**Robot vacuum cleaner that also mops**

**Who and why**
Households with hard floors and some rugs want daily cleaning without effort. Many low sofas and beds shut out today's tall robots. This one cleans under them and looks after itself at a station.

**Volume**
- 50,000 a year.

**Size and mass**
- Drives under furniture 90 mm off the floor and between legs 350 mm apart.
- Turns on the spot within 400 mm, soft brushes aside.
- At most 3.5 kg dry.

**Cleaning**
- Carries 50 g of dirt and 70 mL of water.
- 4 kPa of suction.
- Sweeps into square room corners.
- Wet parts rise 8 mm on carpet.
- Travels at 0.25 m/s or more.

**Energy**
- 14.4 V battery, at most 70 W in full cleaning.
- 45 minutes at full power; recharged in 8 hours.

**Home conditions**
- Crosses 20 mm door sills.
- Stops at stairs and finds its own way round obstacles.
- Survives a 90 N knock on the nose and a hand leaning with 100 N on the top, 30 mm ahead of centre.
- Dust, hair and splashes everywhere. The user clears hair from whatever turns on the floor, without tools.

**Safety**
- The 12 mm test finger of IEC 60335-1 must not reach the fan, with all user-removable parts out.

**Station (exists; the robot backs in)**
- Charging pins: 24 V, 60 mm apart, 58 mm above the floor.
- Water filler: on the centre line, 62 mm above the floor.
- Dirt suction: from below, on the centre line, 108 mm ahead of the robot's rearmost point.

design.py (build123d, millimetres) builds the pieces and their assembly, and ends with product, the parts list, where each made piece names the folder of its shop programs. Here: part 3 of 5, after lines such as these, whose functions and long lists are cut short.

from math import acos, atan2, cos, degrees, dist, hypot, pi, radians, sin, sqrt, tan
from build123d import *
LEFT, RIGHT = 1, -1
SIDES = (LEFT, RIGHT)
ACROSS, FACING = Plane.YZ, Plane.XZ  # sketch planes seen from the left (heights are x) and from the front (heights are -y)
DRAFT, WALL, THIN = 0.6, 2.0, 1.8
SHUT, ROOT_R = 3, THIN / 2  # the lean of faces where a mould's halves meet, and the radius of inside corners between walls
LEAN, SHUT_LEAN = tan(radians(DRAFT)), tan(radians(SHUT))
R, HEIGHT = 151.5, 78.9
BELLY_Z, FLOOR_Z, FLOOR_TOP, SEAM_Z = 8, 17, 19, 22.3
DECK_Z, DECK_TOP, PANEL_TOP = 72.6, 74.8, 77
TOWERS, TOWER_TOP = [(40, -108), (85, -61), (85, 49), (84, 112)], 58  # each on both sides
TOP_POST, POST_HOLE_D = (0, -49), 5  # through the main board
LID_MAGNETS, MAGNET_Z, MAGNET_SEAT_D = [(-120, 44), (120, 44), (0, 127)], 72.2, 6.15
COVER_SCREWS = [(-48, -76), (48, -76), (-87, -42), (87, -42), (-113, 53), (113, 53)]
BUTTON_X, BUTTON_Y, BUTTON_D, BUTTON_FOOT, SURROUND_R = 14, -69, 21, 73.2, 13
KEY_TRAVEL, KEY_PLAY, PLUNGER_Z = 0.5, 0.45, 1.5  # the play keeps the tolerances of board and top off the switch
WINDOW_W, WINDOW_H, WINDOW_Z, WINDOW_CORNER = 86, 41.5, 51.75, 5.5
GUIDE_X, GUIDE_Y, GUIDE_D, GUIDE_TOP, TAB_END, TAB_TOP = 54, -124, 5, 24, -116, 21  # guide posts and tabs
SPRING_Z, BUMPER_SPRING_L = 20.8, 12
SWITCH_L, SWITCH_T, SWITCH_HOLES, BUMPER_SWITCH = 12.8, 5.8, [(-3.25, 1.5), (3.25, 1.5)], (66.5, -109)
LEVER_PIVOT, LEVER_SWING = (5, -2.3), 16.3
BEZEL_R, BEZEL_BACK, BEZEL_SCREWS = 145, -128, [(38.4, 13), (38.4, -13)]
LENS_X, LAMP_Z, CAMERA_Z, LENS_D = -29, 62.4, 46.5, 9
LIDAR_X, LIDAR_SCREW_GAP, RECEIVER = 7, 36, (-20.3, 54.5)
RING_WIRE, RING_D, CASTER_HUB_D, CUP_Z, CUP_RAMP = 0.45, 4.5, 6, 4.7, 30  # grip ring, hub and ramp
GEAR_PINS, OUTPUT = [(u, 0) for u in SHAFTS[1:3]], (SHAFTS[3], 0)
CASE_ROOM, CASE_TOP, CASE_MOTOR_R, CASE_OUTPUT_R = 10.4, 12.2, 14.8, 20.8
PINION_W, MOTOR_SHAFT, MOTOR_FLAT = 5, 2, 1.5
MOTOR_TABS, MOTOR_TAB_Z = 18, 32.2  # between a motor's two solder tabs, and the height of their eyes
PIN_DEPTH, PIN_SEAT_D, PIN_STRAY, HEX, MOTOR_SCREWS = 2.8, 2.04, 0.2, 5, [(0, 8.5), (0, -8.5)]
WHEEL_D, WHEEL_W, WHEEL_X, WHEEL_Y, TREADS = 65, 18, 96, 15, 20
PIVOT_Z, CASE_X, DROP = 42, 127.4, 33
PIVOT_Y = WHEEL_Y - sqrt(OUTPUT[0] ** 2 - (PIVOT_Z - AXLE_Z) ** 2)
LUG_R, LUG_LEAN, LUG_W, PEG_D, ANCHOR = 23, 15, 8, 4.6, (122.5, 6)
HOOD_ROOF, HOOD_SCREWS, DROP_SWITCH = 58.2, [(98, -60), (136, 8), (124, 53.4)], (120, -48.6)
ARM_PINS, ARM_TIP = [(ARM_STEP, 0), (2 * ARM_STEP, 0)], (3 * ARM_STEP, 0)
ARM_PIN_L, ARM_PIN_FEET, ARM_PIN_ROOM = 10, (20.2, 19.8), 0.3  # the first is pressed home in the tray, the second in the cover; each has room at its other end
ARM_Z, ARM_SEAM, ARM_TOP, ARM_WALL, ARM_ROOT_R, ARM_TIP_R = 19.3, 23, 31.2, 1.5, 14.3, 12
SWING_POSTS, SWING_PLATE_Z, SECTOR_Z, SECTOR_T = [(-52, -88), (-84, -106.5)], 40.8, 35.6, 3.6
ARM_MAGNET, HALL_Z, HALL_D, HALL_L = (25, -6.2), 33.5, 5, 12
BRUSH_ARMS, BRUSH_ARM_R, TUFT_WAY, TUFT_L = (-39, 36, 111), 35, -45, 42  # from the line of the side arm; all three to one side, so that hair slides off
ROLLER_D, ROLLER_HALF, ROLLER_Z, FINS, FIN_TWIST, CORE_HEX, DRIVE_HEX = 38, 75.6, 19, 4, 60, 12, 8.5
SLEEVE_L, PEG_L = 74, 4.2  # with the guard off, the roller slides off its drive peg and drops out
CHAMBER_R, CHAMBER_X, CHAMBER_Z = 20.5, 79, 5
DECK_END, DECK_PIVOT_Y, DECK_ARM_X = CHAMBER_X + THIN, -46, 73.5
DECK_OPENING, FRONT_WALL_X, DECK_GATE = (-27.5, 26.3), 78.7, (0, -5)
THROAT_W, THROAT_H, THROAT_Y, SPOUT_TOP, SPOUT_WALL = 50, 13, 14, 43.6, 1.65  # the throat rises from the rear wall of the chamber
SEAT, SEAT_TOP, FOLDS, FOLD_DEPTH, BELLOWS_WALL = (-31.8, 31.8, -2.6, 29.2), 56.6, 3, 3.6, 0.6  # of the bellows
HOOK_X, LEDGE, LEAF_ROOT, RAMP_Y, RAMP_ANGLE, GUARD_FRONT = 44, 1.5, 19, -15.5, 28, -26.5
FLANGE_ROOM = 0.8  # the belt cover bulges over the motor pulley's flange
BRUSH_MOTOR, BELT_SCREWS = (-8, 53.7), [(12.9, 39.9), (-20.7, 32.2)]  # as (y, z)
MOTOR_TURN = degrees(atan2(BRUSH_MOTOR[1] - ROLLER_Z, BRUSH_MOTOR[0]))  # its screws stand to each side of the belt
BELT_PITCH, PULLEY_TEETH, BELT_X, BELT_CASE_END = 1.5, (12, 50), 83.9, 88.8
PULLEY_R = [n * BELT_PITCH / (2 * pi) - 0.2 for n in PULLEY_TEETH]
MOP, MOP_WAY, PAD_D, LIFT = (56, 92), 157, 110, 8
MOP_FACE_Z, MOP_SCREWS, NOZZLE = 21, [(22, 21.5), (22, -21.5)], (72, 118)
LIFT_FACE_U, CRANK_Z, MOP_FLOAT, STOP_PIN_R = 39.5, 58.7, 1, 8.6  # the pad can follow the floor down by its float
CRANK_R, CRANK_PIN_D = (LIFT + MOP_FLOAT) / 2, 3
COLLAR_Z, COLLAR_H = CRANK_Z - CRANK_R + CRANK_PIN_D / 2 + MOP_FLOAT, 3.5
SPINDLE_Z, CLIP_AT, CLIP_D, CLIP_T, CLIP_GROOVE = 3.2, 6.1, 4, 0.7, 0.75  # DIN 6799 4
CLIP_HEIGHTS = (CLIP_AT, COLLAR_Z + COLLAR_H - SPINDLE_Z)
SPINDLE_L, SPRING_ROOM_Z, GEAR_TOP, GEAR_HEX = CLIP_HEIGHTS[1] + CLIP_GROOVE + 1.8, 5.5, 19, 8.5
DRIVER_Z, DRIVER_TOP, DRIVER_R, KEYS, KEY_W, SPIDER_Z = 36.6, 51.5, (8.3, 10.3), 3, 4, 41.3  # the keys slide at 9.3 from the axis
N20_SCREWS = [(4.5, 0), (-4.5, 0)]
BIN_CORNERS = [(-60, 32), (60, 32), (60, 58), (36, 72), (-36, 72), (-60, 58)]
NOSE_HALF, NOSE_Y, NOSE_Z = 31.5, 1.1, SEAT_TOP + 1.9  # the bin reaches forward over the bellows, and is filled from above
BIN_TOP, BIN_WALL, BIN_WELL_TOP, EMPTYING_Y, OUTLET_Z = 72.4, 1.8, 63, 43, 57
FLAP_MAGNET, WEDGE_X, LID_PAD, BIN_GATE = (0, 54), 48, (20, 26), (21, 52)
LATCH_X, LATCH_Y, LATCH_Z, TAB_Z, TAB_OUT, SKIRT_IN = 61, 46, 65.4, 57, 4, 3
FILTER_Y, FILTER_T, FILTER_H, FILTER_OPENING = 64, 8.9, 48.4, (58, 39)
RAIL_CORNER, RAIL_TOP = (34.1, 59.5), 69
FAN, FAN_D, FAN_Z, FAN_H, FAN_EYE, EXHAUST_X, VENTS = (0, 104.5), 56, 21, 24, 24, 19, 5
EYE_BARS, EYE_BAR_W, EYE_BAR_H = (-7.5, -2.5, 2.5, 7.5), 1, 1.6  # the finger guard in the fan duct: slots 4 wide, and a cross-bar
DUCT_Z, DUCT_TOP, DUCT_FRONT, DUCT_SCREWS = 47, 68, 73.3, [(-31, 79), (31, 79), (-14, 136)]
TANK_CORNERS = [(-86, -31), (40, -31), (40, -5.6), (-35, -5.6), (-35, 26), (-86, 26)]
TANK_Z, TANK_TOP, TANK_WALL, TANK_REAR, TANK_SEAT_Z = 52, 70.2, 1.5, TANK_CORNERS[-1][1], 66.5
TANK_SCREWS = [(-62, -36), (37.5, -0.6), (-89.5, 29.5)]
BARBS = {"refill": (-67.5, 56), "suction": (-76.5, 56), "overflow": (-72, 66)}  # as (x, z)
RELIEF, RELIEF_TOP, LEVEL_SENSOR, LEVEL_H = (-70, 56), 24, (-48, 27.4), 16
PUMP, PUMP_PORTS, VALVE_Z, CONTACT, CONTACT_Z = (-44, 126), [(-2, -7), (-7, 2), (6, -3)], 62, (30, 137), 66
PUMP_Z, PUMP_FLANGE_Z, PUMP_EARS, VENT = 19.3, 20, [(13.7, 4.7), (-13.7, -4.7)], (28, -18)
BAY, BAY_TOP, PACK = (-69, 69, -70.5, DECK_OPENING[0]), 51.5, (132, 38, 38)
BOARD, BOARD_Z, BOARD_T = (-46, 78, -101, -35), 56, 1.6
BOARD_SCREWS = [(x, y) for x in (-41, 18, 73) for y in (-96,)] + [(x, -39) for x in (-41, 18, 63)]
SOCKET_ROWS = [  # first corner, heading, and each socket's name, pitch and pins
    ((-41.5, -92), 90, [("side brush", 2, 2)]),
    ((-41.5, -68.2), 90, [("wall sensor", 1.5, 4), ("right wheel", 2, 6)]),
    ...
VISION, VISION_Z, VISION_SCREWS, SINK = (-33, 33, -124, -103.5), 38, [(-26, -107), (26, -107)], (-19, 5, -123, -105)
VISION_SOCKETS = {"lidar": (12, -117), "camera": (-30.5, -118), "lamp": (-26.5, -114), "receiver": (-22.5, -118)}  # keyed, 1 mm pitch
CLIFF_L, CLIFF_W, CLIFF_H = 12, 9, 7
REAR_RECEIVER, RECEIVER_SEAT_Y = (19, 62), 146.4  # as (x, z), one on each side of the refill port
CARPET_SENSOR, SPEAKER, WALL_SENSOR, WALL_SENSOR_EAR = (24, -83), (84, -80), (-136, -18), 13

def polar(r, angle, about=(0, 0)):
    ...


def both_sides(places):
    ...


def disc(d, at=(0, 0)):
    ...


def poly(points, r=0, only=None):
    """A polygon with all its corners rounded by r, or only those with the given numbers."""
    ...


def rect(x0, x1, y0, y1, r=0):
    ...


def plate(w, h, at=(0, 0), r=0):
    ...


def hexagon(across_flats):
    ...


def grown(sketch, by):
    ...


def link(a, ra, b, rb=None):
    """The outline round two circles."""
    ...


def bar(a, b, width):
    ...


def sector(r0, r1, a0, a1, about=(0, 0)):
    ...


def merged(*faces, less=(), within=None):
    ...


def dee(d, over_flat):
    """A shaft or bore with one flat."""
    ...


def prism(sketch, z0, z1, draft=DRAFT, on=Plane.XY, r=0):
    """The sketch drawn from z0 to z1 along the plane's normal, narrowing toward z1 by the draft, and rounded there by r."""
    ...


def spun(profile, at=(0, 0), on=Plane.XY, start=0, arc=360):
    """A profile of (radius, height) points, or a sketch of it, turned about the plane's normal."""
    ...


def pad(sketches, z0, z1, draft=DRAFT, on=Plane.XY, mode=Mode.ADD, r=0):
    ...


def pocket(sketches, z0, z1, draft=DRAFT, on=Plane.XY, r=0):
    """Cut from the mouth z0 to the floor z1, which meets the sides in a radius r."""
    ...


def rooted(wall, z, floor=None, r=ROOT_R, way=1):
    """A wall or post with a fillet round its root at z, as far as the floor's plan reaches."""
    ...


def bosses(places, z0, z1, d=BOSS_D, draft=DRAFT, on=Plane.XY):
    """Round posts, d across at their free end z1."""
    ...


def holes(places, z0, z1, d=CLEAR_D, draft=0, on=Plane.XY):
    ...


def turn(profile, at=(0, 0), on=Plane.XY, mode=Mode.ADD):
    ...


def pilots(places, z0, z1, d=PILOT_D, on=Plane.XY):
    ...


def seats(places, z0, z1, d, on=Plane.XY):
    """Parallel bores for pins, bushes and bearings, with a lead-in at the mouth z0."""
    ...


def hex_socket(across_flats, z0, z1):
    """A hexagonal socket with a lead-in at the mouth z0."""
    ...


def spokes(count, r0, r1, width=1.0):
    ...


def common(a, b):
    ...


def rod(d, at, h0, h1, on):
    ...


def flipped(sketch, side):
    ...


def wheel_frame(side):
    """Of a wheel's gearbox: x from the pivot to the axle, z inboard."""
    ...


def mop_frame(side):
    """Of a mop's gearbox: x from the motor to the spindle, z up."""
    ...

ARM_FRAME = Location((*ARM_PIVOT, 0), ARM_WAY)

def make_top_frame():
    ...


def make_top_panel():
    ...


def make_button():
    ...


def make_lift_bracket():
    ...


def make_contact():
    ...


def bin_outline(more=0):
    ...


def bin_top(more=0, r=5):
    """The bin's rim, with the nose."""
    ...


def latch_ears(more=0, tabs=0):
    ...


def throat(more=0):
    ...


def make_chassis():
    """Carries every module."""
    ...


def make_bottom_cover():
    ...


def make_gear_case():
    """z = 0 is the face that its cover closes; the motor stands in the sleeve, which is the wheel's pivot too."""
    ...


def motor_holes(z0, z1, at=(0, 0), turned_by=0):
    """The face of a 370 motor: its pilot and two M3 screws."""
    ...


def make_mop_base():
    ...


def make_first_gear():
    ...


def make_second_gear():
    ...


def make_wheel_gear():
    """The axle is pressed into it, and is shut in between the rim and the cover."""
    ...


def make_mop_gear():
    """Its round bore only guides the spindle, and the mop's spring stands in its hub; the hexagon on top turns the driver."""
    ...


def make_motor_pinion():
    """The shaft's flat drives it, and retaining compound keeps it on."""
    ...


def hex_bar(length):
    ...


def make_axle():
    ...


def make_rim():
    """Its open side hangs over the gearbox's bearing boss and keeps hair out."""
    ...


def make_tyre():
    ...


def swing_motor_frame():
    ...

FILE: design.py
def make_tuft():
    """A flat bundle of nylon bristles, bent by the floor; x runs out from the end of its arm."""
    strands, root, fan = 7, 1.6, 4.6
    with BuildSketch() as side_view:
        with BuildLine():
            low, high = [ThreePointArc((-4, z0), (5, z1), (14, z2)) for z0, z1, z2 in ((3.1, 1.0, 0.05), (4.7, 2.5, 1.3))]
            Polyline(low @ 1, (TUFT_L, 0.05), (TUFT_L, 1.1), high @ 1)
            Line(low @ 0, high @ 0)
        make_face()
    comb = [(-4, -root), (2, -root)]
    for k in range(strands):
        middle, length = 2 * (k + 0.5) / strands - 1, TUFT_L - 0.8 * (k % 3)
        comb += [(length, fan * middle - 0.35), (length, fan * middle + 0.35), (9, 2.2 * (middle + 1 / strands))]
    with BuildPart(mode=Mode.PRIVATE) as part:
        pad(side_view.face(), -6, 6, 0, FACING)
        pad(poly([*comb[:-1], (2, root), (-4, root)]), 0, 6, 0, mode=Mode.INTERSECT)
    return part.part


# ------------------------------------------------------------------ main brush
ROLLER = (0, ROLLER_Z)  # as (y, z)


def chamber():
    r, foot = CHAMBER_R, CHAMBER_R + (ROLLER_Z - 1) * LEAN
    arch = merged(sector(0, r, 0, 180, ROLLER), poly([(-r, ROLLER_Z), (-foot, 1), (foot, 1), (r, ROLLER_Z)]))
    room = common(prism(arch, -R, R, 0, ACROSS), prism(plate(2 * CHAMBER_X + 0.5, R), 1, HEIGHT))
    return room.fillet(ROOT_R, [e for e in room.edges() if abs((e % 0.5).X) < 0.5 and (e @ 0.5).Z > 2])


def ramp(lift=0):
    """All that lies under the guard's sloping front, or under a plane so much higher."""
    start = (RAMP_Y, CHAMBER_Z - THIN + lift)
    return prism(poly([polar(20, 180 - RAMP_ANGLE, start), start, (R, start[1]), (R, -10), (-R, -10)]), -R, R, 0, ACROSS)


def end_slot(more=0):
    return merged(sector(0, 11.4 + more, 0, 180, ROLLER), rect(-11.4 - more, 11.4 + more, 0, ROLLER_Z))


def make_deck():
    r = CHAMBER_R + THIN
    foot = r - (FLOOR_Z - CHAMBER_Z) * LEAN
    shell = merged(sector(0, r, 0, 180, ROLLER), poly([(-r, ROLLER_Z), (-r, FLOOR_Z), (-foot, CHAMBER_Z), (foot, CHAMBER_Z), (r, FLOOR_Z), (r, ROLLER_Z)]))
    arms = [rect(side * DECK_ARM_X - 1.5, side * DECK_ARM_X + 1.5, DECK_PIVOT_Y - 4, -r + 1, 0.8) for side in SIDES]
    ledges = [plate(10, 3, (x, y)) for x in (-HOOK_X, HOOK_X) for y in (r + LEDGE - 1.5, 0.5 - r)]
    with BuildPart() as part:
        pad(shell, -DECK_END, DECK_END, 0, ACROSS)
        pad(throat(SPOUT_WALL + 0.14), ROLLER_Z, SPOUT_TOP)
        pad(arms, FLOOR_Z, FLOOR_Z + 4)
        pad(arms, FLOOR_Z, FLOOR_Z - 4)
        add([rod(4, (DECK_PIVOT_Y, FLOOR_Z), side * DECK_ARM_X, side * (DECK_ARM_X + 6.5), ACROSS) for side in SIDES])
        pad(ledges, FLOOR_Z, FLOOR_Z - 3, 22)
        bosses([DECK_GATE], ROLLER_Z + CHAMBER_R, SPOUT_TOP, 3.6)  # takes the gate
        lugs = [merged(sector(0, 2.5, 0, 180, (y, z)), poly([(y - 2.5, z), (y - 2.8, FLOOR_Z), (y + 2.8, FLOOR_Z), (y + 2.5, z)])) for y, z in BELT_SCREWS]
        pad(lugs, DECK_END, DECK_END - 8.5, 0, ACROSS)
        add([chamber(), ramp(THIN)], mode=Mode.SUBTRACT)
        pocket(throat(-0.02), ROLLER_Z, SPOUT_TOP)
        for side in SIDES:
            pocket(end_slot(), side * DECK_END, side * (CHAMBER_X - 1), 0, ACROSS)
        pilots(BELT_SCREWS, DECK_END, DECK_END - 7.2, on=ACROSS)
    return part.part


LEAF_Y, LEAF_T = CHAMBER_R + THIN + LEDGE + 0.15, 1.6  # the guard's rear wall, whose two ends are its latches


def at_hooks(section):
    """A section of (y, z) points at each of the guard's two pairs of hooks, with leaning sides."""
    return [common(prism(poly(section), x - 6, x + 6, 0, ACROSS), prism(plate(10.1, R, (x, 0)), 0, FLOOR_Z + 4, SHUT)) for x in (-HOOK_X, HOOK_X)]


def hook_windows():
    """The core's way to the undersides of the barbs."""
    top = FLOOR_Z + 0.1
    pin = lambda back, width: [(back + top * LEAN, 0), (back, top), (back - width, top), (back - width - top * SHUT_LEAN, 0)]
    return at_hooks([(-y, z) for y, z in pin(CHAMBER_R + THIN + 1.2, 1.3)]) + at_hooks(pin(LEAF_Y + 0.3, 1.8))


def make_guard():
    """Its front is a ramp that runs up above the belly. Four square barbs hold it; a fingertip behind each rear tab draws that latch back with 5 N. It keeps the roller's end cap in."""
    wall, low, top = CHAMBER_R + THIN, CHAMBER_Z - THIN, FLOOR_Z + 2.8
    barb = lambda face, reach: [(face + 0.5, FLOOR_Z + 0.1), (face + 0.5, top), (face, top), (face - reach + 0.01, FLOOR_Z + 0.8), (face - reach, FLOOR_Z + 0.1)]
    foot, leaf_end = wall + 1.15, HOOK_X + 5
    hook = [(foot + 0.1, 8.8), (foot + 1.7, 9.4), (foot + 1.5, top), *barb(foot, 0.95)[2:], (foot, FLOOR_Z + 0.1)]
    with BuildPart() as part:
        add(prism(rect(-DECK_END, DECK_END, GUARD_FRONT, LEAF_Y + LEAF_T, 2), low, top).cut(ramp()))
        add(ramp(THIN), mode=Mode.INTERSECT)
        pocket([flipped(rect(LEAF_ROOT, leaf_end + 9, LEAF_Y - 1.2, R), side) for side in SIDES], low, CHAMBER_Z, 0)
        pad(rect(-DECK_END - 3.6, 2 - DECK_END, -8, 8, 0.6), low, CHAMBER_Z)
        pad(rect(-DECK_END - 3.5, -DECK_END - 1.8, -7.9, 7.9, 0.6), CHAMBER_Z, ROLLER_Z - 8)
        add(hook_windows(), mode=Mode.SUBTRACT)
        pad(rect(-leaf_end, leaf_end, LEAF_Y - 0.1, LEAF_Y + LEAF_T + 0.1), low, top)
        pad([flipped(bar((leaf_end - 1, LEAF_Y + LEAF_T / 2), (leaf_end + 5, LEAF_Y + 4.2), LEAF_T), side) for side in SIDES], low, BELLY_Z + 1)
        add(at_hooks([(-y, z) for y, z in hook]) + at_hooks(barb(LEAF_Y, LEDGE - 0.1)))
        pad([plate(1.6, 16, (side * (CHAMBER_X + 0.9), 0)) for side in SIDES], CHAMBER_Z, ROLLER_Z - 11.35)
        pad([plate(1.6, 5, (side * (CHAMBER_X - 0.75), y)) for side in SIDES for y in (-12.5, 17)], CHAMBER_Z, CHAMBER_Z + 3.5)  # they stand against the deck's end walls
        pocket(plate(2 * ROLLER_HALF + 2, 27.6, r=2), CHAMBER_Z, low)
    return part.part


LIP_SECTION = [(0, 0), (6, 0), (6, -1), (1.2, -1), (0.4, -2.8), (-0.6, -2.8)]


def make_lip():
    """A rubber strip behind the roller that seals the mouth to the floor."""
    with BuildPart() as part:
        pad(poly(LIP_SECTION), -ROLLER_HALF, ROLLER_HALF, 0, ACROSS)
    return part.part


def make_roller_core():
    with BuildPart() as part:
        pad(hexagon(CORE_HEX), -SLEEVE_L, SLEEVE_L, 0)
        pocket(hexagon(DRIVE_HEX), -SLEEVE_L, SLEEVE_L, 0)
    return part.part


def roller_sleeve(hand):
    """Half the roller's length; its fins wind so as to carry dirt to the middle."""
    fins = [poly([polar(r, 360 * k / FINS + way * degrees(w / 2 / r)) for r, w, way in ((7.6, 2.2, -1), (ROLLER_D / 2, 1.2, -1), (ROLLER_D / 2, 1.2, 1), (7.6, 2.2, 1))]) for k in range(FINS)]
    with BuildPart(mode=Mode.PRIVATE) as part:
        pad(disc(17), 0, SLEEVE_L, 0)
        add([Solid.extrude_linear_with_rotation(fin, (0, 0, 0), (0, 0, SLEEVE_L), hand * FIN_TWIST) for fin in fins])
        pocket(hexagon(CORE_HEX - 0.4), 0, SLEEVE_L, 0)
    return part.part


def make_left_roller_sleeve():
    return roller_sleeve(LEFT)


def make_right_roller_sleeve():
    return roller_sleeve(RIGHT)


def journal(peg, shoulder, end):
    """A hexagonal peg for the roller's core and a seat for a 6800 bearing; z is the distance from the robot's middle."""
    pad(hexagon(peg), shoulder, end)
    pad(hexagon(peg - 2 * (shoulder - end) * LEAN), end, end - 0.8, 35)
    turn([(0, shoulder), (4.95, shoulder), (5.01, DECK_END - 3), (5.01, DECK_END + 1.6), (0, DECK_END + 1.6)])


def make_roller_stub():
    with BuildPart() as part:
        journal(DRIVE_HEX + 0.09, SLEEVE_L, SLEEVE_L - 7)
        pad(disc(12), DECK_END + 1.6, DECK_END + 3)
        holes([(0, 0)], DECK_END + 3, SLEEVE_L - 5.5, 5.4, DRAFT)
    return part.part


def bearing_boss():
    """Holds a 6800 bearing in the deck's end slot."""
    turn([(8, ROLLER_HALF + 0.6), (10.9, ROLLER_HALF + 0.6), (11.3, ROLLER_HALF + 1), (11.3, DECK_END + 1.6), (8, DECK_END + 1.6)])
    seats([(0, 0)], DECK_END + 1.6, DECK_END - 3.4, 18.96)


def make_end_cap():
    with BuildPart() as part:
        bearing_boss()
        add(prism(disc(25), DECK_END + 0.15, DECK_END + 1.6).cut(prism(disc(20), 0, R, 0)))
    return part.part


def pulley_teeth(count, r):
    grooves = [disc(0.95, polar(r - 0.1, 360 * k / count)) for k in range(count)]
    return merged(disc(2 * r), less=grooves)


def make_roller_pulley():
    r = PULLEY_R[1]
    with BuildPart() as part:
        pad(disc(2 * r + 2), BELT_X - 0.2, BELT_X - 1.1)
        pad(pulley_teeth(PULLEY_TEETH[1], r), BELT_X - 0.2, BELT_X + 4.4, 0)
        pocket(disc(2 * r - 4.4), BELT_X + 4.4, BELT_X + 0.6)
        bosses([(0, 0)], BELT_X + 0.6, BELT_CASE_END - 0.15, 8.6)
        journal(DRIVE_HEX - 0.1, SLEEVE_L + 0.3, SLEEVE_L - PEG_L + 0.8)
        pad(disc(12), BELT_X - 1.1, DECK_END + 1.6)
        holes([(0, 0)], BELT_CASE_END, SLEEVE_L - PEG_L + 2, 5.4, DRAFT)
    return part.part


def make_motor_pulley():
    """Its flange stands outboard of the belt, and the roller pulley's inboard."""
    with BuildPart() as part:
        pad(pulley_teeth(PULLEY_TEETH[0], PULLEY_R[0]), 0, 4.6, 0)
        pad(disc(2 * PULLEY_R[0] + 2), 4.6, 5.4)
        pocket(dee(MOTOR_SHAFT - 0.04, MOTOR_FLAT - 0.04), 0, 5.4, 0)
    return part.part


BELT_MOTOR = (BRUSH_MOTOR[0] - ROLLER[0], BRUSH_MOTOR[1] - ROLLER[1])
BELT_EARS = [(y - ROLLER[0], z - ROLLER[1]) for y, z in BELT_SCREWS]


def belt_outline(more=0):
    return link((0, 0), 15 + more, BELT_MOTOR, 13.2 + more)


def make_belt():
    with BuildPart() as part:
        pad(link((0, 0), PULLEY_R[1] + 0.6, BELT_MOTOR, PULLEY_R[0] + 0.6), BELT_X, BELT_X + 4, 0)
        pocket(link((0, 0), PULLEY_R[1], BELT_MOTOR, PULLEY_R[0]), BELT_X, BELT_X + 4, 0)
    return part.part


def belt_ears():
    return [link(p, 2.7, (0.8 * p[0] + 0.1 * BELT_MOTOR[0], 0.8 * p[1] + 0.1 * BELT_MOTOR[1])) for p in BELT_EARS]

def make_belt_case():
    with BuildPart() as part:
        pad([belt_outline(), *belt_ears()], DECK_END, BELT_CASE_END)
        pocket(belt_outline(-1.5), BELT_CASE_END, DECK_END + 1.6)
        bearing_boss()
        motor_holes(DECK_END, DECK_END + 1.6, BELT_MOTOR, MOTOR_TURN)
        holes(BELT_EARS, BELT_CASE_END, DECK_END, 2.5, DRAFT)
    return part.part


def make_belt_cover():
    with BuildPart() as part:
        pad([belt_outline(-0.1), *belt_ears()], BELT_CASE_END, BELT_CASE_END + 1.5)
        pad([sector(10.5, 11.6, 50, 150, BELT_MOTOR)], BELT_CASE_END, BELT_CASE_END - 1.2, 0)
        bosses([BELT_MOTOR], BELT_CASE_END + 1.5, BELT_CASE_END + 1.5 + FLANGE_ROOM, 2 * PULLEY_R[0] + 6.4)
        holes([BELT_MOTOR], BELT_CASE_END, BELT_CASE_END + FLANGE_ROOM, 2 * PULLEY_R[0] + 4.4, 30)
        holes(BELT_EARS, BELT_CASE_END, BELT_CASE_END + 1.5)
    return part.part


def make_bellows():
    """Stands on the deck's spout and is buttoned into the chassis; the bin's nose comes down on its lip. Its thin, deep folds give about 0.3 N a millimetre."""
    cuff, t, collar = SPOUT_WALL - 0.25, BELLOWS_WALL, SEAT_TOP - THIN - 0.9
    root, crest, rise = cuff + 0.4, cuff + 0.4 + FOLD_DEPTH, (collar - SPOUT_TOP - 0.9) / (2 * FOLDS - 1)
    folds = [(SPOUT_TOP + 0.9 + k * rise, crest if k % 2 else root) for k in range(2 * FOLDS)]
    half = t / 2 * hypot(rise, FOLD_DEPTH) / rise
    neck = SPOUT_WALL + FOLD_DEPTH + 0.9
    outside = [(SPOUT_TOP - 2.4, cuff + 1), *[(z, more + half) for z, more in folds[:-1]], (collar, neck + 0.3), (SEAT_TOP - THIN - 0.05, neck + 0.3), (SEAT_TOP - THIN, neck - 0.02),
               (SEAT_TOP, neck - 0.02), (SEAT_TOP + 0.02, neck + 1.4), (SEAT_TOP + 0.9, neck + 1.4), (SEAT_TOP + 0.92, neck - 0.8), (NOSE_Z + 0.4, 3.2)]
    inside = [(SPOUT_TOP - 2.4, cuff), (SPOUT_TOP - 0.6, cuff), *[(z, more - half) for z, more in folds], (SEAT_TOP + 0.4, crest - half), (NOSE_Z + 0.4, 2.3)]
    sections = lambda rows: [throat(more).moved(Pos(0, 0, z)) for z, more in rows]
    with BuildPart() as part:
        loft(sections(outside), ruled=True)
        loft(sections(inside), ruled=True, mode=Mode.SUBTRACT)
    return part.part


# ------------------------------------------------------------------ mops
def make_spindle():
    """The lower clip takes the spring, and the upper one the collar."""
    with BuildPart() as part:
        add(hex_bar(SPINDLE_L))
        for z in CLIP_HEIGHTS:
            turn(rect(CLIP_D / 2, HEX, z, z + CLIP_GROOVE), mode=Mode.SUBTRACT)
    return part.part


def make_mop_driver():
    """A cup on the mop gear, with a greased slot for each of the spider's keys. Their friction is 0.4 of the pad's load, so the pad floats as it turns."""
    (inner, outer), floor = DRIVER_R, MOP_FACE_Z + GEAR_TOP
    with BuildPart() as part:
        pad(disc(2 * outer), floor - THIN, DRIVER_TOP)
        pad(disc(13), floor - THIN, DRIVER_Z)
        pocket(disc(2 * inner), DRIVER_TOP, floor)
        pocket(spokes(KEYS, inner - 2, outer + 1, KEY_W + 0.45), DRIVER_TOP, floor)
        hex_socket(GEAR_HEX - 0.06, DRIVER_Z, floor)
    return part.part


def make_spider():
    """Pressed on the spindle, up to the collar. Its rim and keys slide in the driver, and guide the spindle's upper end."""
    with BuildPart() as part:
        pad([disc(2 * DRIVER_R[0] - 0.5), *spokes(KEYS, 3, DRIVER_R[1] - 0.2, KEY_W)], SPIDER_Z, SPIDER_Z + 2.5)
        bosses([(0, 0)], SPIDER_Z + 2.5, COLLAR_Z, 7.5)
        hex_socket(HEX - 0.06, SPIDER_Z, COLLAR_Z)
    return part.part


def make_lift_collar():
    """The crank's pin lifts the spindle by it, and is clear of it while the pad is on the floor."""
    with BuildPart() as part:
        pad(disc(15), 0, 1.5)
        pad(disc(9), 1.5, COLLAR_H)
        hex_socket(HEX - 0.05, COLLAR_H, 0)
    return part.part


def make_crank():
    """Its half disc meets the stop pin at both dead centres, where the spring can't turn it. The shaft's flat drives it, and retaining compound keeps it on."""
    with BuildPart() as part:
        pad(link((0, 0), 3.3, (0, -CRANK_R), 2.3), 0, 4.2)
        pad(merged(disc(2 * STOP_PIN_R + 3), within=rect(-R, -1.5, -R, R)), 0, 2.4)
        bosses([(0, -CRANK_R)], 4.2, 9, CRANK_PIN_D, 0)
        pocket(dee(3.06, 2.56), 0, 4.2, 0)
    return part.part


def make_mop_disc():
    """Water drips through its windows on to the pad; the magnet in its hub holds it on the spindle."""
    windows = 6
    with BuildPart() as part:
        turn([(0, 1.2), (11.4, 1.2), (11.5, 3), (PAD_D / 2 - 4, 3), (PAD_D / 2 - 4.1, 6), (PAD_D / 2 - 5.5, 6), (PAD_D / 2 - 5.6, 4.6), (10, 4.6), (9.9, 3), (4.9, 3), (4.8, 9.2), (0, 9.2)])
        pad(spokes(windows, 4, PAD_D / 2 - 5, 1.2), 3, 6)
        pocket([sector(24, 37, 360 * k / windows + 8, 360 * (k + 1) / windows - 8) for k in range(windows)], 3, 6, 0)
        seats([(0, 0)], 1.2, SPINDLE_Z, MAGNET_SEAT_D)
        hex_socket(HEX + 0.1, 9.2, SPINDLE_Z)
    return part.part


def make_mop_pad():
    with BuildPart() as part:
        pad(disc(PAD_D), 0, 3, 0)
        holes([(0, 0)], 0, 3, 23.4)
    return part.part


# ------------------------------------------------------------------ bin, air path and tank
def bin_outlet():
    return prism(plate(44, 14, (0, OUTLET_Z), 3), -R, -BIN_CORNERS[3][1] + 3, 0, FACING)


def bin_room(inset):
    """The bin's inside at the top of the two rails between which the filter slides in."""
    (x, y), rear, rail, r = RAIL_CORNER, BIN_CORNERS[3][1] + inset, 1.2, 1.5
    part_of = lambda *limits: merged(bin_outline(inset), within=rect(*limits))
    slot, mouth = poly([(-x, y), (x, y), (x, rear), (-x, rear)], r, only=[2, 3]), plate(2 * x - 7.2, 6, (0, y))
    beside_rail = grown(grown(part_of(x + rail, R, 0, R), -r), r)
    return merged(part_of(-R, R, 0, y - rail), mouth, slot, *[flipped(beside_rail, side) for side in SIDES])


def make_bin():
    """Holds 0.16 l. The dirt comes in through the floor of its nose, and falls 40 down behind it."""
    floor, face, inset = FLOOR_TOP + BIN_WALL, BIN_CORNERS[0][1], -BIN_WALL - (BIN_TOP - RAIL_TOP) * LEAN
    wedge = poly([(face + 1, BIN_WELL_TOP - 8), (face + 1, BIN_TOP), (face - 0.85, BIN_TOP), (face - 0.73, BIN_WELL_TOP - 2), (face + 0.4, BIN_WELL_TOP - 8)])
    with BuildPart() as part:
        pad(bin_top(), BIN_TOP, FLOOR_TOP)
        pocket(rect(-R, R, -R, face + (BIN_TOP - FLOOR_TOP) * LEAN), FLOOR_TOP, NOSE_Z, r=ROOT_R)
        pocket(bin_top(-BIN_WALL), BIN_TOP, RAIL_TOP)
        pocket(merged(bin_top(inset), within=rect(-R, R, 0, 50)), RAIL_TOP, NOSE_Z + BIN_WALL, r=ROOT_R)
        pocket(bin_room(inset), RAIL_TOP, floor, r=ROOT_R)
        pad([flipped(rect(LATCH_X - 2, LATCH_X - 0.05, LATCH_Y - 5, LATCH_Y + 5), side) for side in SIDES], BIN_TOP, LATCH_Z)  # for the lid's hooks
        add([common(prism(wedge, x - 2, x + 2, 0, ACROSS), prism(plate(2.4, R, (x, 0)), BIN_TOP, 40)) for x in (-WEDGE_X, WEDGE_X)])  # they close the fan's seal last
        bosses([FLAP_MAGNET], floor, floor + 1.2, 8.4)
        seats([FLAP_MAGNET], floor + 1.2, floor - 0.8, MAGNET_SEAT_D)
        add(bin_outlet(), mode=Mode.SUBTRACT)
        pocket(throat(), NOSE_Z, NOSE_Z + BIN_WALL, 0)
        pocket(plate(24, 12, (0, EMPTYING_Y), 3), FLOOR_TOP, floor, 0)
    return part.part


def latch_windows():
    top, foot = BIN_TOP + 3, LATCH_Z - 0.1
    return at_latches([(LATCH_X - 1 - (top - foot) * SHUT_LEAN, top), (LATCH_X + 0.1 + (top - foot) * LEAN, top), (LATCH_X + 0.1, foot), (LATCH_X - 1, foot)])


def at_latches(section):
    """A section of (x, z) points, as wide as a hook of the lid, on each side."""
    return [common(prism(poly([(side * u, v) for u, v in section]), 0, -R, 0, FACING), prism(plate(R, 9.6, (0, LATCH_Y)), BIN_TOP + 4, TAB_Z - 1, SHUT)) for side in SIDES]


def make_bin_lid():
    """Thumb and fingers lift the bin by its two wells. Each hook ends in a tab, which a fingertip draws out and up; the robot's lid keeps it down by the two pads."""
    wells, x, z = [plate(21, 18, (side * 44.9, 45.6), 4) for side in SIDES], LATCH_X, LATCH_Z - 0.1
    hook = [(x, BIN_TOP), (x + 1.25, BIN_TOP), (x + 1.4, z - 3), (x + 1.3 + TAB_OUT, TAB_Z + 0.9), (x + 1.32 + TAB_OUT, TAB_Z), (x + TAB_OUT, TAB_Z),
            (x + 0.2, z - 3), (x - 0.88, z - 0.4), (x - 0.9, z), (x, z)]
    with BuildPart() as part:
        pad([bin_top(), latch_ears()], BIN_TOP, BIN_TOP + THIN)
        add(at_latches(hook))
        add(latch_windows(), mode=Mode.SUBTRACT)
        add(rooted(prism(bin_top(-SKIRT_IN), BIN_TOP, BIN_TOP - 3), BIN_TOP, r=0.5, way=-1))
        pocket(bin_top(-SKIRT_IN - 1.5, 5.6), BIN_TOP - 3, BIN_TOP, r=ROOT_R)
        pad([grown(w, 1.4) for w in wells], BIN_TOP, BIN_TOP - 11.5, r=ROOT_R + 1.4)
        pocket(wells, BIN_TOP + THIN, BIN_TOP - 10, r=ROOT_R)
        bosses(both_sides([LID_PAD]), BIN_TOP + THIN, DECK_TOP - 0.1, 4)
    return part.part


def make_bin_lid_seal():
    """Stretched round the lid's skirt; the bin's wall squeezes it by a fifth."""
    return gasket(bin_top(0.27 - BIN_WALL), bin_top(-SKIRT_IN - 0.03), 2.2)


def make_emptying_flap():
    """A magnet in the bin holds it shut by the washer under its tip, with about 0.5 N; the station's suction pulls it open with 4."""
    return gasket(rect(-15.5, 15.5, -9.5, 15, 2), None, 1)


def make_inlet_flap():
    """The air lifts it, and it turns the dirt to the rear; when the fan stops it falls shut."""
    return gasket(rect(-THROAT_W / 2 - 2, THROAT_W / 2 + 2, -THROAT_H / 2 - 3.5, THROAT_H / 2 + 1.5, 3), None, 0.5)


def duct_plan(more=0):
    return merged(disc(36 + 2 * more, FAN), poly([(-23.6 - more, DUCT_FRONT - 30), (23.6 + more, DUCT_FRONT - 30), (23 + more, 80), polar(18 + more, 10, FAN), polar(18 + more, 170, FAN), (-23 - more, 80)]))


def duct_room():
    room = common(prism(duct_plan(), DUCT_Z, DUCT_TOP, 0), prism(rect(-R, R, DUCT_Z + 1.3, DUCT_TOP - 3.1), 30 - DUCT_FRONT, -R, DRAFT, FACING))
    return room.fillet(ROOT_R, [e for e in room.edges() if abs((e % 0.5).Z) < 0.5 and (e @ 0.5).Y > DUCT_FRONT - 29])


def make_fan_duct():
    """A closed tube from the bin's seal to the fan's eye; its floor presses the fan between two foam rings. Bars across the eye keep a finger from the impeller while the bin is out."""
    with BuildPart() as part:
        add(rooted(prism(duct_plan(THIN), DUCT_Z, DUCT_TOP - THIN), DUCT_Z + THIN))
        pad([duct_plan(THIN + 1), disc(FAN_D - 6, FAN), *[link(FAN, 12, p, 3.2) for p in DUCT_SCREWS]], DUCT_Z, DUCT_Z + THIN)
        pad(rect(-27.5, 27.5, DUCT_FRONT, DUCT_FRONT + THIN), DUCT_Z, DUCT_TOP + 1)
        pocket(rect(-R, R, 0, DUCT_FRONT + (DUCT_TOP + 1 - DUCT_Z) * LEAN), DUCT_TOP + 1, DUCT_Z)
        add(duct_room(), mode=Mode.SUBTRACT)
        pocket(disc(FAN_EYE, FAN), DUCT_Z, DUCT_Z + 3)
        (x, y), reach = FAN, FAN_EYE / 2 + 1
        pad([bar((x - reach, y), (x + reach, y), EYE_BAR_W), *[bar((x + u, y - reach), (x + u, y + reach), EYE_BAR_W) for u in EYE_BARS]], DUCT_Z + EYE_BAR_H, DUCT_Z)
        holes(DUCT_SCREWS, DUCT_Z, DUCT_Z + THIN)
    return part.part


def gasket(outline, opening, thickness=3):
    with BuildPart(mode=Mode.PRIVATE) as part:
        pad(outline, 0, thickness, 0)
        if opening:
            pocket(opening, 0, thickness, 0)
    return part.part


def make_fan_pad():
    return gasket(disc(FAN_D - 6), disc(FAN_EYE))


def make_bin_seal():
    return gasket(plate(54, 23, r=2), plate(45, 15, r=2), 2.5)


def make_filter_seal():
    return gasket(plate(66, FILTER_H - 1, r=1.5), plate(*FILTER_OPENING, r=1.5), 2.5)


def make_battery_pad():
    return gasket(plate(116, 22, r=3), None, 2.5)


def exhaust_section(more=0):
    return plate(18 + 2 * more, 18 + 2 * more, r=1 + more)


def make_exhaust_duct():
    with BuildPart() as part:
        pad(exhaust_section(1.5), 0, 11)
        pocket(exhaust_section(0.01), 0, 11)
    return part.part


def barb_cores():
    return [prism(disc(1.7, p), -TANK_REAR - 7.5, -TANK_REAR + 3, DRAFT, FACING) for p in BARBS.values()]


def tank_outline(more=0):
    return grown(poly(TANK_CORNERS, 4), more)


def make_tank():
    """Holds 70 ml, and lies round the bellows' seat. What the station gives too much leaves by the upper spigot."""
    barbed = [(0, -1), (1.8, -1), (1.65, 3.6), (1.95, 3.65), (1.4, 7), (0, 7)]
    with BuildPart() as part:
        pad(tank_outline(), TANK_TOP, TANK_Z)
        add([spun([(r, -TANK_REAR - h) for r, h in barbed], p, FACING) for p in BARBS.values()])
        pocket(tank_outline(-TANK_WALL), TANK_TOP, TANK_Z + TANK_WALL)
        pad([plate(1.2, 14, (x, -18)) for x in (-45, 0)], TANK_Z + 1, TANK_TOP - 6)  # baffles
        add(barb_cores(), mode=Mode.SUBTRACT)
    return part.part


def make_tank_lid():
    """Hot-plate welded to the tank, which hangs from its three sunk ears."""
    top, ears = TANK_TOP + TANK_WALL, zip(TANK_SCREWS, ((0, 7), (-2, -7), (6, -6)))
    with BuildPart() as part:
        pad([tank_outline(), *[link(p, 3.9, (p[0] + dx, p[1] + dy)) for p, (dx, dy) in ears]], TANK_TOP, top)
        add(prism(tank_outline(-TANK_WALL - 0.05), TANK_TOP, TANK_TOP - 1.5).cut(prism(tank_outline(-2.8), TANK_TOP - 1.5, TANK_TOP)))
        bosses(TANK_SCREWS, TANK_TOP, TANK_SEAT_Z, 7.4)
        holes(TANK_SCREWS, top, TANK_SEAT_Z + THIN, 4.9, DRAFT)
        holes(TANK_SCREWS, TANK_SEAT_Z, TANK_SEAT_Z + THIN)
        holes([VENT], TANK_TOP, top, 3)  # a membrane over it passes air, and no water
    return part.part


def make_main_board():
    with BuildPart() as part:
        pad(rect(*BOARD, 3), 0, BOARD_T, 0)
        holes(BOARD_SCREWS, 0, BOARD_T)
        holes([TOP_POST], 0, BOARD_T, POST_HOLE_D)
    return part.part


def sink_section():
    fins, fin, base, height, (x0, x1, _, _) = 4, 2.4, 6, 22, SINK
    pitch = (x1 - x0 - fin) / (fins - 1)
    gaps = [(x0 + k * pitch + x, z) for k in range(fins - 1) for x, z in ((fin, height), (fin, base), (pitch, base), (pitch, height))]
    return [(x0, 0), (x0, height), *gaps, (x1, height), (x1, 0)]


def make_heat_sink():
    with BuildPart() as part:
        pad(poly(sink_section()), -SINK[2], -SINK[3], 0, FACING)
    return part.part


def spring(outer, wire, length):
    with BuildPart(mode=Mode.PRIVATE) as part:
        pad(disc(outer), 0, length, 0)
        holes([(0, 0)], 0, length, outer - 2 * wire)
    return part.part


SPRING_PEG = polar(LUG_R, 90 + LUG_LEAN, (PIVOT_Y, PIVOT_Z))  # as (y, z)
SPRING_START = SPRING_PEG[0] + PEG_D / 2 + 0.05
WHEEL_SPRING = dict(outer=7.5, wire=0.8, length=round(ANCHOR[1] - PEG_D / 2 - 0.05 - SPRING_START, 1))
MOP_SPRING_Z = SPINDLE_Z + CLIP_AT + CLIP_T
MOP_SPRING = dict(outer=7.1, wire=0.45, length=MOP_FACE_Z + SPRING_ROOM_Z - MOP_SPRING_Z)
BUMPER_SPRING = dict(outer=6.2, wire=0.45, length=BUMPER_SPRING_L)


def make_wheel_spring():
    return spring(**WHEEL_SPRING)


def make_mop_spring():
    return spring(**MOP_SPRING)


def make_bumper_spring():
    return spring(**BUMPER_SPRING)


# ------------------------------------------------------------------ bought parts
def turned(profile):
    with BuildPart(mode=Mode.PRIVATE) as part:
        turn(profile)
    return part.part


def pan_screw(d, length, head_d, head_h, point):
    with BuildPart(mode=Mode.PRIVATE) as part:
        turn([(0, -length), (0.1 * d if point else 0.38 * d, -length), (d / 2, -length + (0.8 if point else 0.12) * d), (d / 2, 0), (head_d / 2, 0),
              (head_d / 2, 0.5 * head_h), (0.31 * head_d, head_h), (0, head_h)])
        pocket([plate(0.55 * head_d, 0.12 * head_d), plate(0.12 * head_d, 0.55 * head_d)], head_h, 0.5 * head_h, 0)
    return part.part


def make_tapping_screw(d, length):
    return pan_screw(d, length, 1.9 * d, 0.83 * d, True)


def make_machine_screw(d, length):
    return pan_screw(d, length, min(2 * d, 5.6), 0.8 * d, False)


def make_pin(d, length, edge=None):
    edge = edge or d / 10
    return turned([(0, 0), (d / 2 - edge, 0), (d / 2, edge), (d / 2, length - edge), (d / 2 - edge, length), (0, length)])


def make_ring(inner, outer, length):
    return turned([(inner / 2, 0), (outer / 2, 0), (outer / 2, length), (inner / 2, length)])


def make_clip(groove, outer, thickness):
    """DIN 6799."""
    jaw, mouth = 0.42 * groove, 0.62 * groove
    with BuildPart() as part:
        pad(disc(outer), 0, thickness, 0)
        pocket([disc(groove), poly([(0, -jaw), (0.31 * groove, -jaw), (0.57 * outer, -mouth), (0.57 * outer, mouth), (0.31 * groove, jaw), (0, jaw)])], 0, thickness, 0)
    return part.part


def make_grip_ring():
    """An open ring of spring wire, which closes into its groove to pass the bore."""
    with BuildPart() as part:
        add(spun(disc(RING_WIRE, ((RING_D - RING_WIRE) / 2, 0)), arc=300))
    return part.part


def make_relief_valve():
    """A duckbill in a sleeve, with a hose barb on top."""
    return turned([(1, -6.5), (2.2, -6.5), (2.5, -6), (2.5, 0), (3.5, 0), (3.5, 1), (1.5, 1), (1.5, 4), (1.9, 4), (1.4, 7), (1, 7)])


def make_level_sensor():
    """Stands against the tank's wall, and reads the water through it."""
    return gasket(plate(14, 2.6, r=1), None, LEVEL_H)


def make_arm_sensor():
    """A Hall switch in a ribbed sleeve with a collar."""
    r, collar = HALL_D / 2, SWING_PLATE_Z + THIN + 1.5 - HALL_Z
    return turned([(0, 0), (r - 0.4, 0), (r, 0.4), (r, collar), (r + 0.8, collar), (r + 0.8, HALL_L), (0, HALL_L)])


def make_stop_pin():
    """Self-clinching: a head behind the sheet, and a knurl in its hole."""
    return turned([(0, -0.4), (2.5, -0.4), (2.5, 0), (1.55, 0), (1.55, 1), (1.5, 1), (1.5, 5.7), (1.2, 6), (0, 6)])


def make_valve_nut():
    """ISO 4035 M8 x 0.75."""
    with BuildPart() as part:
        pad(hexagon(13), 0, 4, 0)
        turn([(4, 0), (6.5, 0), (7.6, 0.8), (7.6, 3.2), (6.5, 4), (4, 4)], mode=Mode.INTERSECT)
    return part.part


def make_motor(encoder=False):
    """Size 370: 24.4 x 30.8, a 2 mm shaft with a flat, two M3 holes 17 apart. The shaft points to -z."""
    with BuildPart() as part:
        turn([(1.05, -1.6), (3.2, -1.6), (3.2, 0), (11.7, 0), (12.2, 0.5), (12.2, 30.8), (1.05, 30.8), (1.05, 27), (8.3, 27), (8.3, 5), (1.05, 5)])
        holes(MOTOR_SCREWS, 0, 4, 3)
        pad([plate(0.6, 2.2, (x, 0)) for x in (-MOTOR_TABS / 2, MOTOR_TABS / 2)], 30.8, 33, 0)
        if encoder:
            turn([(2, 31.6), (11.8, 31.6), (11.8, 32.8), (2, 32.8)])
            pad(plate(4, 10, (-9, 0)), 32.8, 36, 0)
    return part.part


def make_rotor(encoder=False):
    with BuildPart() as part:
        turn([(0, -7.2), (0.8, -7.2), (1, -7), (1, 5.2), (7.9, 5.2), (7.9, 22), (3, 22), (3, 26.8), (1, 26.8), (1, 30.5), (0, 30.5)])
        pocket(rect(MOTOR_FLAT - MOTOR_SHAFT / 2, 2, -2, 2), -7.2, -1.8, 0)
        if encoder:
            turn([(0, 30), (1, 30), (1, 33.4), (6, 33.4), (6, 35.6), (0, 35.6)])
    return part.part


def make_gear_motor():
    """N20: 12 x 10 x 24, two M1.6 holes 9 apart. The shaft points to +z."""
    with BuildPart() as part:
        pad(plate(12, 10), 0, -9, 0)
        pad(merged(disc(12), within=plate(12, 10)), -9, -24, 0)
        pad(disc(4), 0, 0.7, 0)
        holes(N20_SCREWS, 0, -3, 1.6)
        holes([(0, 0)], 1, -6, 3.1)
    return part.part


def make_gear_motor_shaft():
    with BuildPart() as part:
        pad(disc(3), -5.9, 2, 0)
        pad(dee(3, 2.5), 2, 7.5, 0)
    return part.part


def make_fan():
    """Brushless blower with its driver: inlet on top, outlet toward +y."""
    r, middle = FAN_D / 2, 13
    with BuildPart() as part:
        pad(disc(FAN_D), 0, FAN_H, 0)
        fillet(part.edges().filter_by(GeomType.CIRCLE), 2)
        pad(exhaust_section().moved(Pos(EXHAUST_X, middle)), 0, -34, 0, FACING)
        turn([(0, 12), (9, 12), (9, 6), (r - 1.5, 6), (r - 1.5, FAN_H - 1.5), (11, FAN_H - 1.5), (11, FAN_H), (0, FAN_H)], mode=Mode.SUBTRACT)
        pocket(plate(15, 14, (EXHAUST_X, middle + 0.5), 1), -8, -34, 0, FACING)
        holes([(0, 0)], 12, 3, 3.1)
    return part.part


def make_impeller():
    blades = 9
    with BuildPart() as part:
        turn([(0, 3.1), (1.5, 3.1), (1.5, 12.3), (21, 12.3), (21, 13.3), (6, 13.6), (2.5, 18), (0, 18)])
        pad([bar(polar(8, 360 * k / blades), polar(20.4, 360 * k / blades + 40), 0.9) for k in range(blades)], 13, 21.5, 0)
    return part.part


def make_battery():
    """Eight 18650 cells, two by two by two, in a sleeve with their protection board."""
    with BuildPart() as part:
        pad(plate(PACK[1], PACK[2], (0, PACK[2] / 2), 9), -PACK[0] / 2, PACK[0] / 2, 0, ACROSS)
        fillet(part.faces().filter_by(Axis.X).edges(), 4)
    return part.part


def make_pump():
    """Peristaltic, one inlet and two outlets."""
    with BuildPart() as part:
        turn([(0, 0), (9.5, 0), (10, 0.5), (10, 20), (11, 20), (11, 33), (0, 33)])
        pad([disc(3, p) for p in PUMP_PORTS], 33, 37, 0)
        pad(link(PUMP_EARS[0], 3, PUMP_EARS[1]), PUMP_FLANGE_Z, PUMP_FLANGE_Z + THIN, 0)
        holes(PUMP_EARS, PUMP_FLANGE_Z, PUMP_FLANGE_Z + THIN)
    return part.part


def make_valve():
    """The check valve into which the station's filler goes; z points out of the robot."""
    return turned([(1.2, -13), (1.8, -13), (1.8, -8), (4, -8), (4, 0), (5, 0), (5, 0.8), (2.5, 0.8), (1.2, -3)])


def make_vent():
    return gasket(disc(8), None, 0.2)


def make_filter():
    pleats, half = 15, FILTER_OPENING[0] / 2 + 1
    with BuildPart() as part:
        pad(plate(68, FILTER_T), FILTER_H, 0, r=ROOT_R + 0.1)
        pocket(plate(*FILTER_OPENING, (0, FILTER_H / 2)), -5, 5, 0, FACING)
        zigzag = [(half * (k / pleats - 1), 2.8 * (-1) ** k) for k in range(2 * pleats + 1)]
        pad(poly([(x, y + 0.8) for x, y in zigzag] + [(x, y - 0.8) for x, y in zigzag[::-1]]), 2, FILTER_H - 2, 0)
    return part.part


def make_switch():
    """Microswitch 12.8 x 6.5 x 5.8 with two holes 6.5 apart; its lever is on the -y side."""
    with BuildPart() as part:
        pad(plate(SWITCH_L, 6.5), 0, SWITCH_T, 0)
        holes(SWITCH_HOLES, 0, SWITCH_T, 2)
        pocket([disc(1.3, LEVER_PIVOT), rect(4.2, 5.25, -3.5, LEVER_PIVOT[1])], 0.8, 5, 0)
    return part.part


def make_switch_lever():
    with BuildPart() as part:
        pad([disc(1.2, LEVER_PIVOT), poly([(4.95, -2.3), (5.25, -2.3), (5.25, -3.85), (-6, -6.9), (-6.1, -6.6), (4.95, -3.6)])], 0.85, 4.95, 0)
    return part.part


def make_tact_switch():
    with BuildPart() as part:
        pad(plate(6, 6), 0, 3.5, 0)
        holes([(0, 0)], 3.5, PLUNGER_Z - KEY_TRAVEL, 3.6)
    return part.part


def make_plunger():
    return turned([(0, PLUNGER_Z), (1.75, PLUNGER_Z), (1.75, 5), (0, 5)])


def make_cliff_sensor():
    with BuildPart() as part:
        pad(plate(CLIFF_L, CLIFF_W, r=1), 0, CLIFF_H, 0)
        pad([disc(4, (x, 0)) for x in (-2.5, 2.5)], 0, -1.5, 0)
    return part.part


def make_wall_sensor():
    """A line laser and its receiver, between two ears."""
    half = WALL_SENSOR_EAR
    with BuildPart() as part:
        pad(rect(-6.5, 1.5, -9, 9, 1), -8, 22, 0)
        pad(rect(-2.6, 2.2, -half - 2.6, half + 2.6, 1), 0, THIN, 0)
        holes([(0, -half), (0, half)], 0, THIN)
    return part.part


def make_lidar():
    """Solid-state time-of-flight module; z points forward."""
    with BuildPart() as part:
        pad(plate(48, 28, r=2), 0, 9.5, 0)
        pad([disc(13, (-8, -4)), plate(20, 6, (6, 9), 1)], 9.5, 11.5, 0)
        holes(both_sides([(LIDAR_SCREW_GAP / 2, 0)]), 0, 4, 2)
    return part.part


def make_eye(lens):
    """The camera or the lamp: a square module and a barrel that stands in the pane."""
    front = sqrt(BEZEL_R ** 2 - LENS_X ** 2) + BEZEL_BACK - 0.5
    with BuildPart() as part:
        pad(plate(11, 11, r=1), 0, 5, 0)
        pad(disc(LENS_D), 5, front, 0)
        if lens:
            turn([(0, front - 0.5), (1.2, front - 0.8), (3, front), (0, front)], mode=Mode.SUBTRACT)
    return part.part


def make_vision_module():
    """Reads camera and lidar, and has the radio."""
    with BuildPart() as part:
        pad(rect(*VISION, 2), 0, BOARD_T, 0)
        pad(grown(rect(*SINK), -1), BOARD_T, BOARD_T + 2, 0)
        pad([plate(3, 6.4, p) for p in VISION_SOCKETS.values()], BOARD_T, BOARD_T + 4, 0)
        holes(VISION_SCREWS, 0, BOARD_T)
    return part.part


def make_dock_receiver():
    with BuildPart() as part:
        pad(plate(5.6, 7), 0, 3, 0)
        pad(disc(4), 3, 5, 20)
    return part.part


# ------------------------------------------------------------------ placing
def lying(at, heading, side):
    """A switch on the floor; the right one lies on its other face."""
    return Location((*at, FLOOR_TOP + SWITCH_T / 2), heading) * Rot(0, 90 - side * 90, 0) * Pos(0, 0, -SWITCH_T / 2)


FLIP = Rot(180, 0, 0)
WHEEL_BOXES, MOP_BOXES = [wheel_frame(side) for side in SIDES], [mop_frame(side) for side in SIDES]
BOXES = WHEEL_BOXES + MOP_BOXES
HUBS = [box * Pos(*OUTPUT, CASE_X - WHEEL_X) * FLIP for box in WHEEL_BOXES]
LIFTS = [box * Plane((LIFT_FACE_U, 0, CRANK_Z - MOP_FACE_Z), (0, 1, 0), (1, 0, 0)).location for box in MOP_BOXES]
SPINDLES = [box * Pos(*OUTPUT, -MOP_FACE_Z) for box in MOP_BOXES]
OPTICS = FACING.location * Pos(0, WINDOW_Z, -BEZEL_BACK)
ROLL = ACROSS.location * Pos(*ROLLER)
ROLLER_MOTOR = ROLL * Location((*BELT_MOTOR, DECK_END), MOTOR_TURN) * FLIP
BRUSH = ARM_FRAME * Pos(*ARM_TIP)
SWING_SHAFT = swing_motor_frame() * Rot(0, 0, -90)
BUMPER_SWITCHES = [lying((side * BUMPER_SWITCH[0], BUMPER_SWITCH[1]), 0, side) for side in SIDES]
DROP_SWITCHES = [lying((side * DROP_SWITCH[0], DROP_SWITCH[1]), 180, side) for side in SIDES]
BACKWARD = Rot(-90, 0, 0)  # z toward the rear
VALVE = Pos(0, R - (VALVE_Z - SEAM_Z) * LEAN, VALVE_Z) * Rot(DRAFT, 0, 0) * BACKWARD
INLET_FLAP = Pos(0, THROAT_Y, NOSE_Z + BIN_WALL)
REAR_RECEIVERS = [Pos(x, RECEIVER_SEAT_Y + (HEIGHT - z) * LEAN, z) * Rot(DRAFT, 0, 0) * BACKWARD * Pos(0, 0, -3) for x, z in both_sides([REAR_RECEIVER])]


def sockets():
    """By name: middle, heading, pitch and pins."""
    found = {}
    for corner, heading, row in SOCKET_ROWS:
        along = 0
        for name, pitch, pins in row:
            width = (pitch if pitch >= 1.5 else 2) * (pins + 1) + 1.4  # the smallest plugs have room for tweezers beside them
            found[name], along = (polar(along + width / 2, heading, corner), heading, pitch, pins), along + width
    return found


def from_above(places, z, frame=Pos()):
    return [frame * Pos(*p, z) for p in places]


def from_below(places, z, frame=Pos()):
    return [frame * Pos(*p, z) * FLIP for p in places]


if __name__ == "__main__":
    screw, tower_screw, motor_screw = make_tapping_screw(2.2, 6.5), make_tapping_screw(2.9, 9.5), make_machine_screw(3, 5)
    gear_case, first_gear, second_gear, pinion, gear_pin = make_gear_case(), make_first_gear(), make_second_gear(), make_motor_pinion(), make_pin(2, 16)
    motor, rotor, encoder_motor, encoder_rotor = make_motor(), make_rotor(), make_motor(True), make_rotor(True)
    gear_motor, gear_motor_shaft, switch, lever = make_gear_motor(), make_gear_motor_shaft(), make_switch(), make_switch_lever()
    inner_ring, outer_ring, magnet = make_ring(10, 12.9, 5), make_ring(13.3, 19, 5), make_pin(6, 2, 0.15)

    wheel_gear, axle, rim, tyre, wheel_spring, bumper_spring = make_wheel_gear(), make_axle(), make_rim(), make_tyre(), make_wheel_spring(), make_bumper_spring()
    mop_base, mop_gear, lift_bracket, crank, collar = make_mop_base(), make_mop_gear(), make_lift_bracket(), make_crank(), make_lift_collar()
    spindle, mop_disc, mop_pad, tuft, driver, spider = make_spindle(), make_mop_disc(), make_mop_pad(), make_tuft(), make_mop_driver(), make_spider()
    button, tact_switch, plunger, contact, cliff_sensor = make_button(), make_tact_switch(), make_plunger(), make_contact(), make_cliff_sensor()
    arm_pin, lidar_screw, swing_screw, lift_screw = make_pin(2, ARM_PIN_L), make_machine_screw(2, 4), make_machine_screw(1.6, 4), make_machine_screw(1.6, 3)
    arm_screw, belt_screw = make_tapping_screw(2.2, 8), make_tapping_screw(2.2, 16)
    motors = [box * Pos(0, 0, CASE_TOP) for box in BOXES] + [ARM_FRAME * Pos(0, 0, ARM_TOP), ROLLER_MOTOR]
    bearings = [box * Pos(*OUTPUT, CASE_ROOM) for box in BOXES] + [end * Pos(0, 0, DECK_END - 3.4) for end in (ROLL, ROLL * FLIP)]
    spindle_clip, mop_spring, stop_pin, washer, fan_pad = make_clip(CLIP_D, 9, CLIP_T), make_mop_spring(), make_stop_pin(), make_ring(3.2, 7, 0.5), make_fan_pad()
    receiver, buttons, guides = make_dock_receiver(), both_sides([(BUTTON_X, BUTTON_Y)]), both_sides([(GUIDE_X, GUIDE_Y)])

    assembly = Compound(children=[
        Pos() * make_chassis(),  # Chassis-1
        Pos() * make_bottom_cover(),  # Bottom cover-1
        *[place * screw for place in from_below(COVER_SCREWS, FLOOR_Z - 1.6)],  # Cover screw
        Pos() * make_top_frame(),  # Top frame-1
        *[place * tower_screw for place in from_below(both_sides(TOWERS), TOWER_TOP - WALL)],  # Tower screw
        Pos() * make_top_panel(),  # Top panel-1
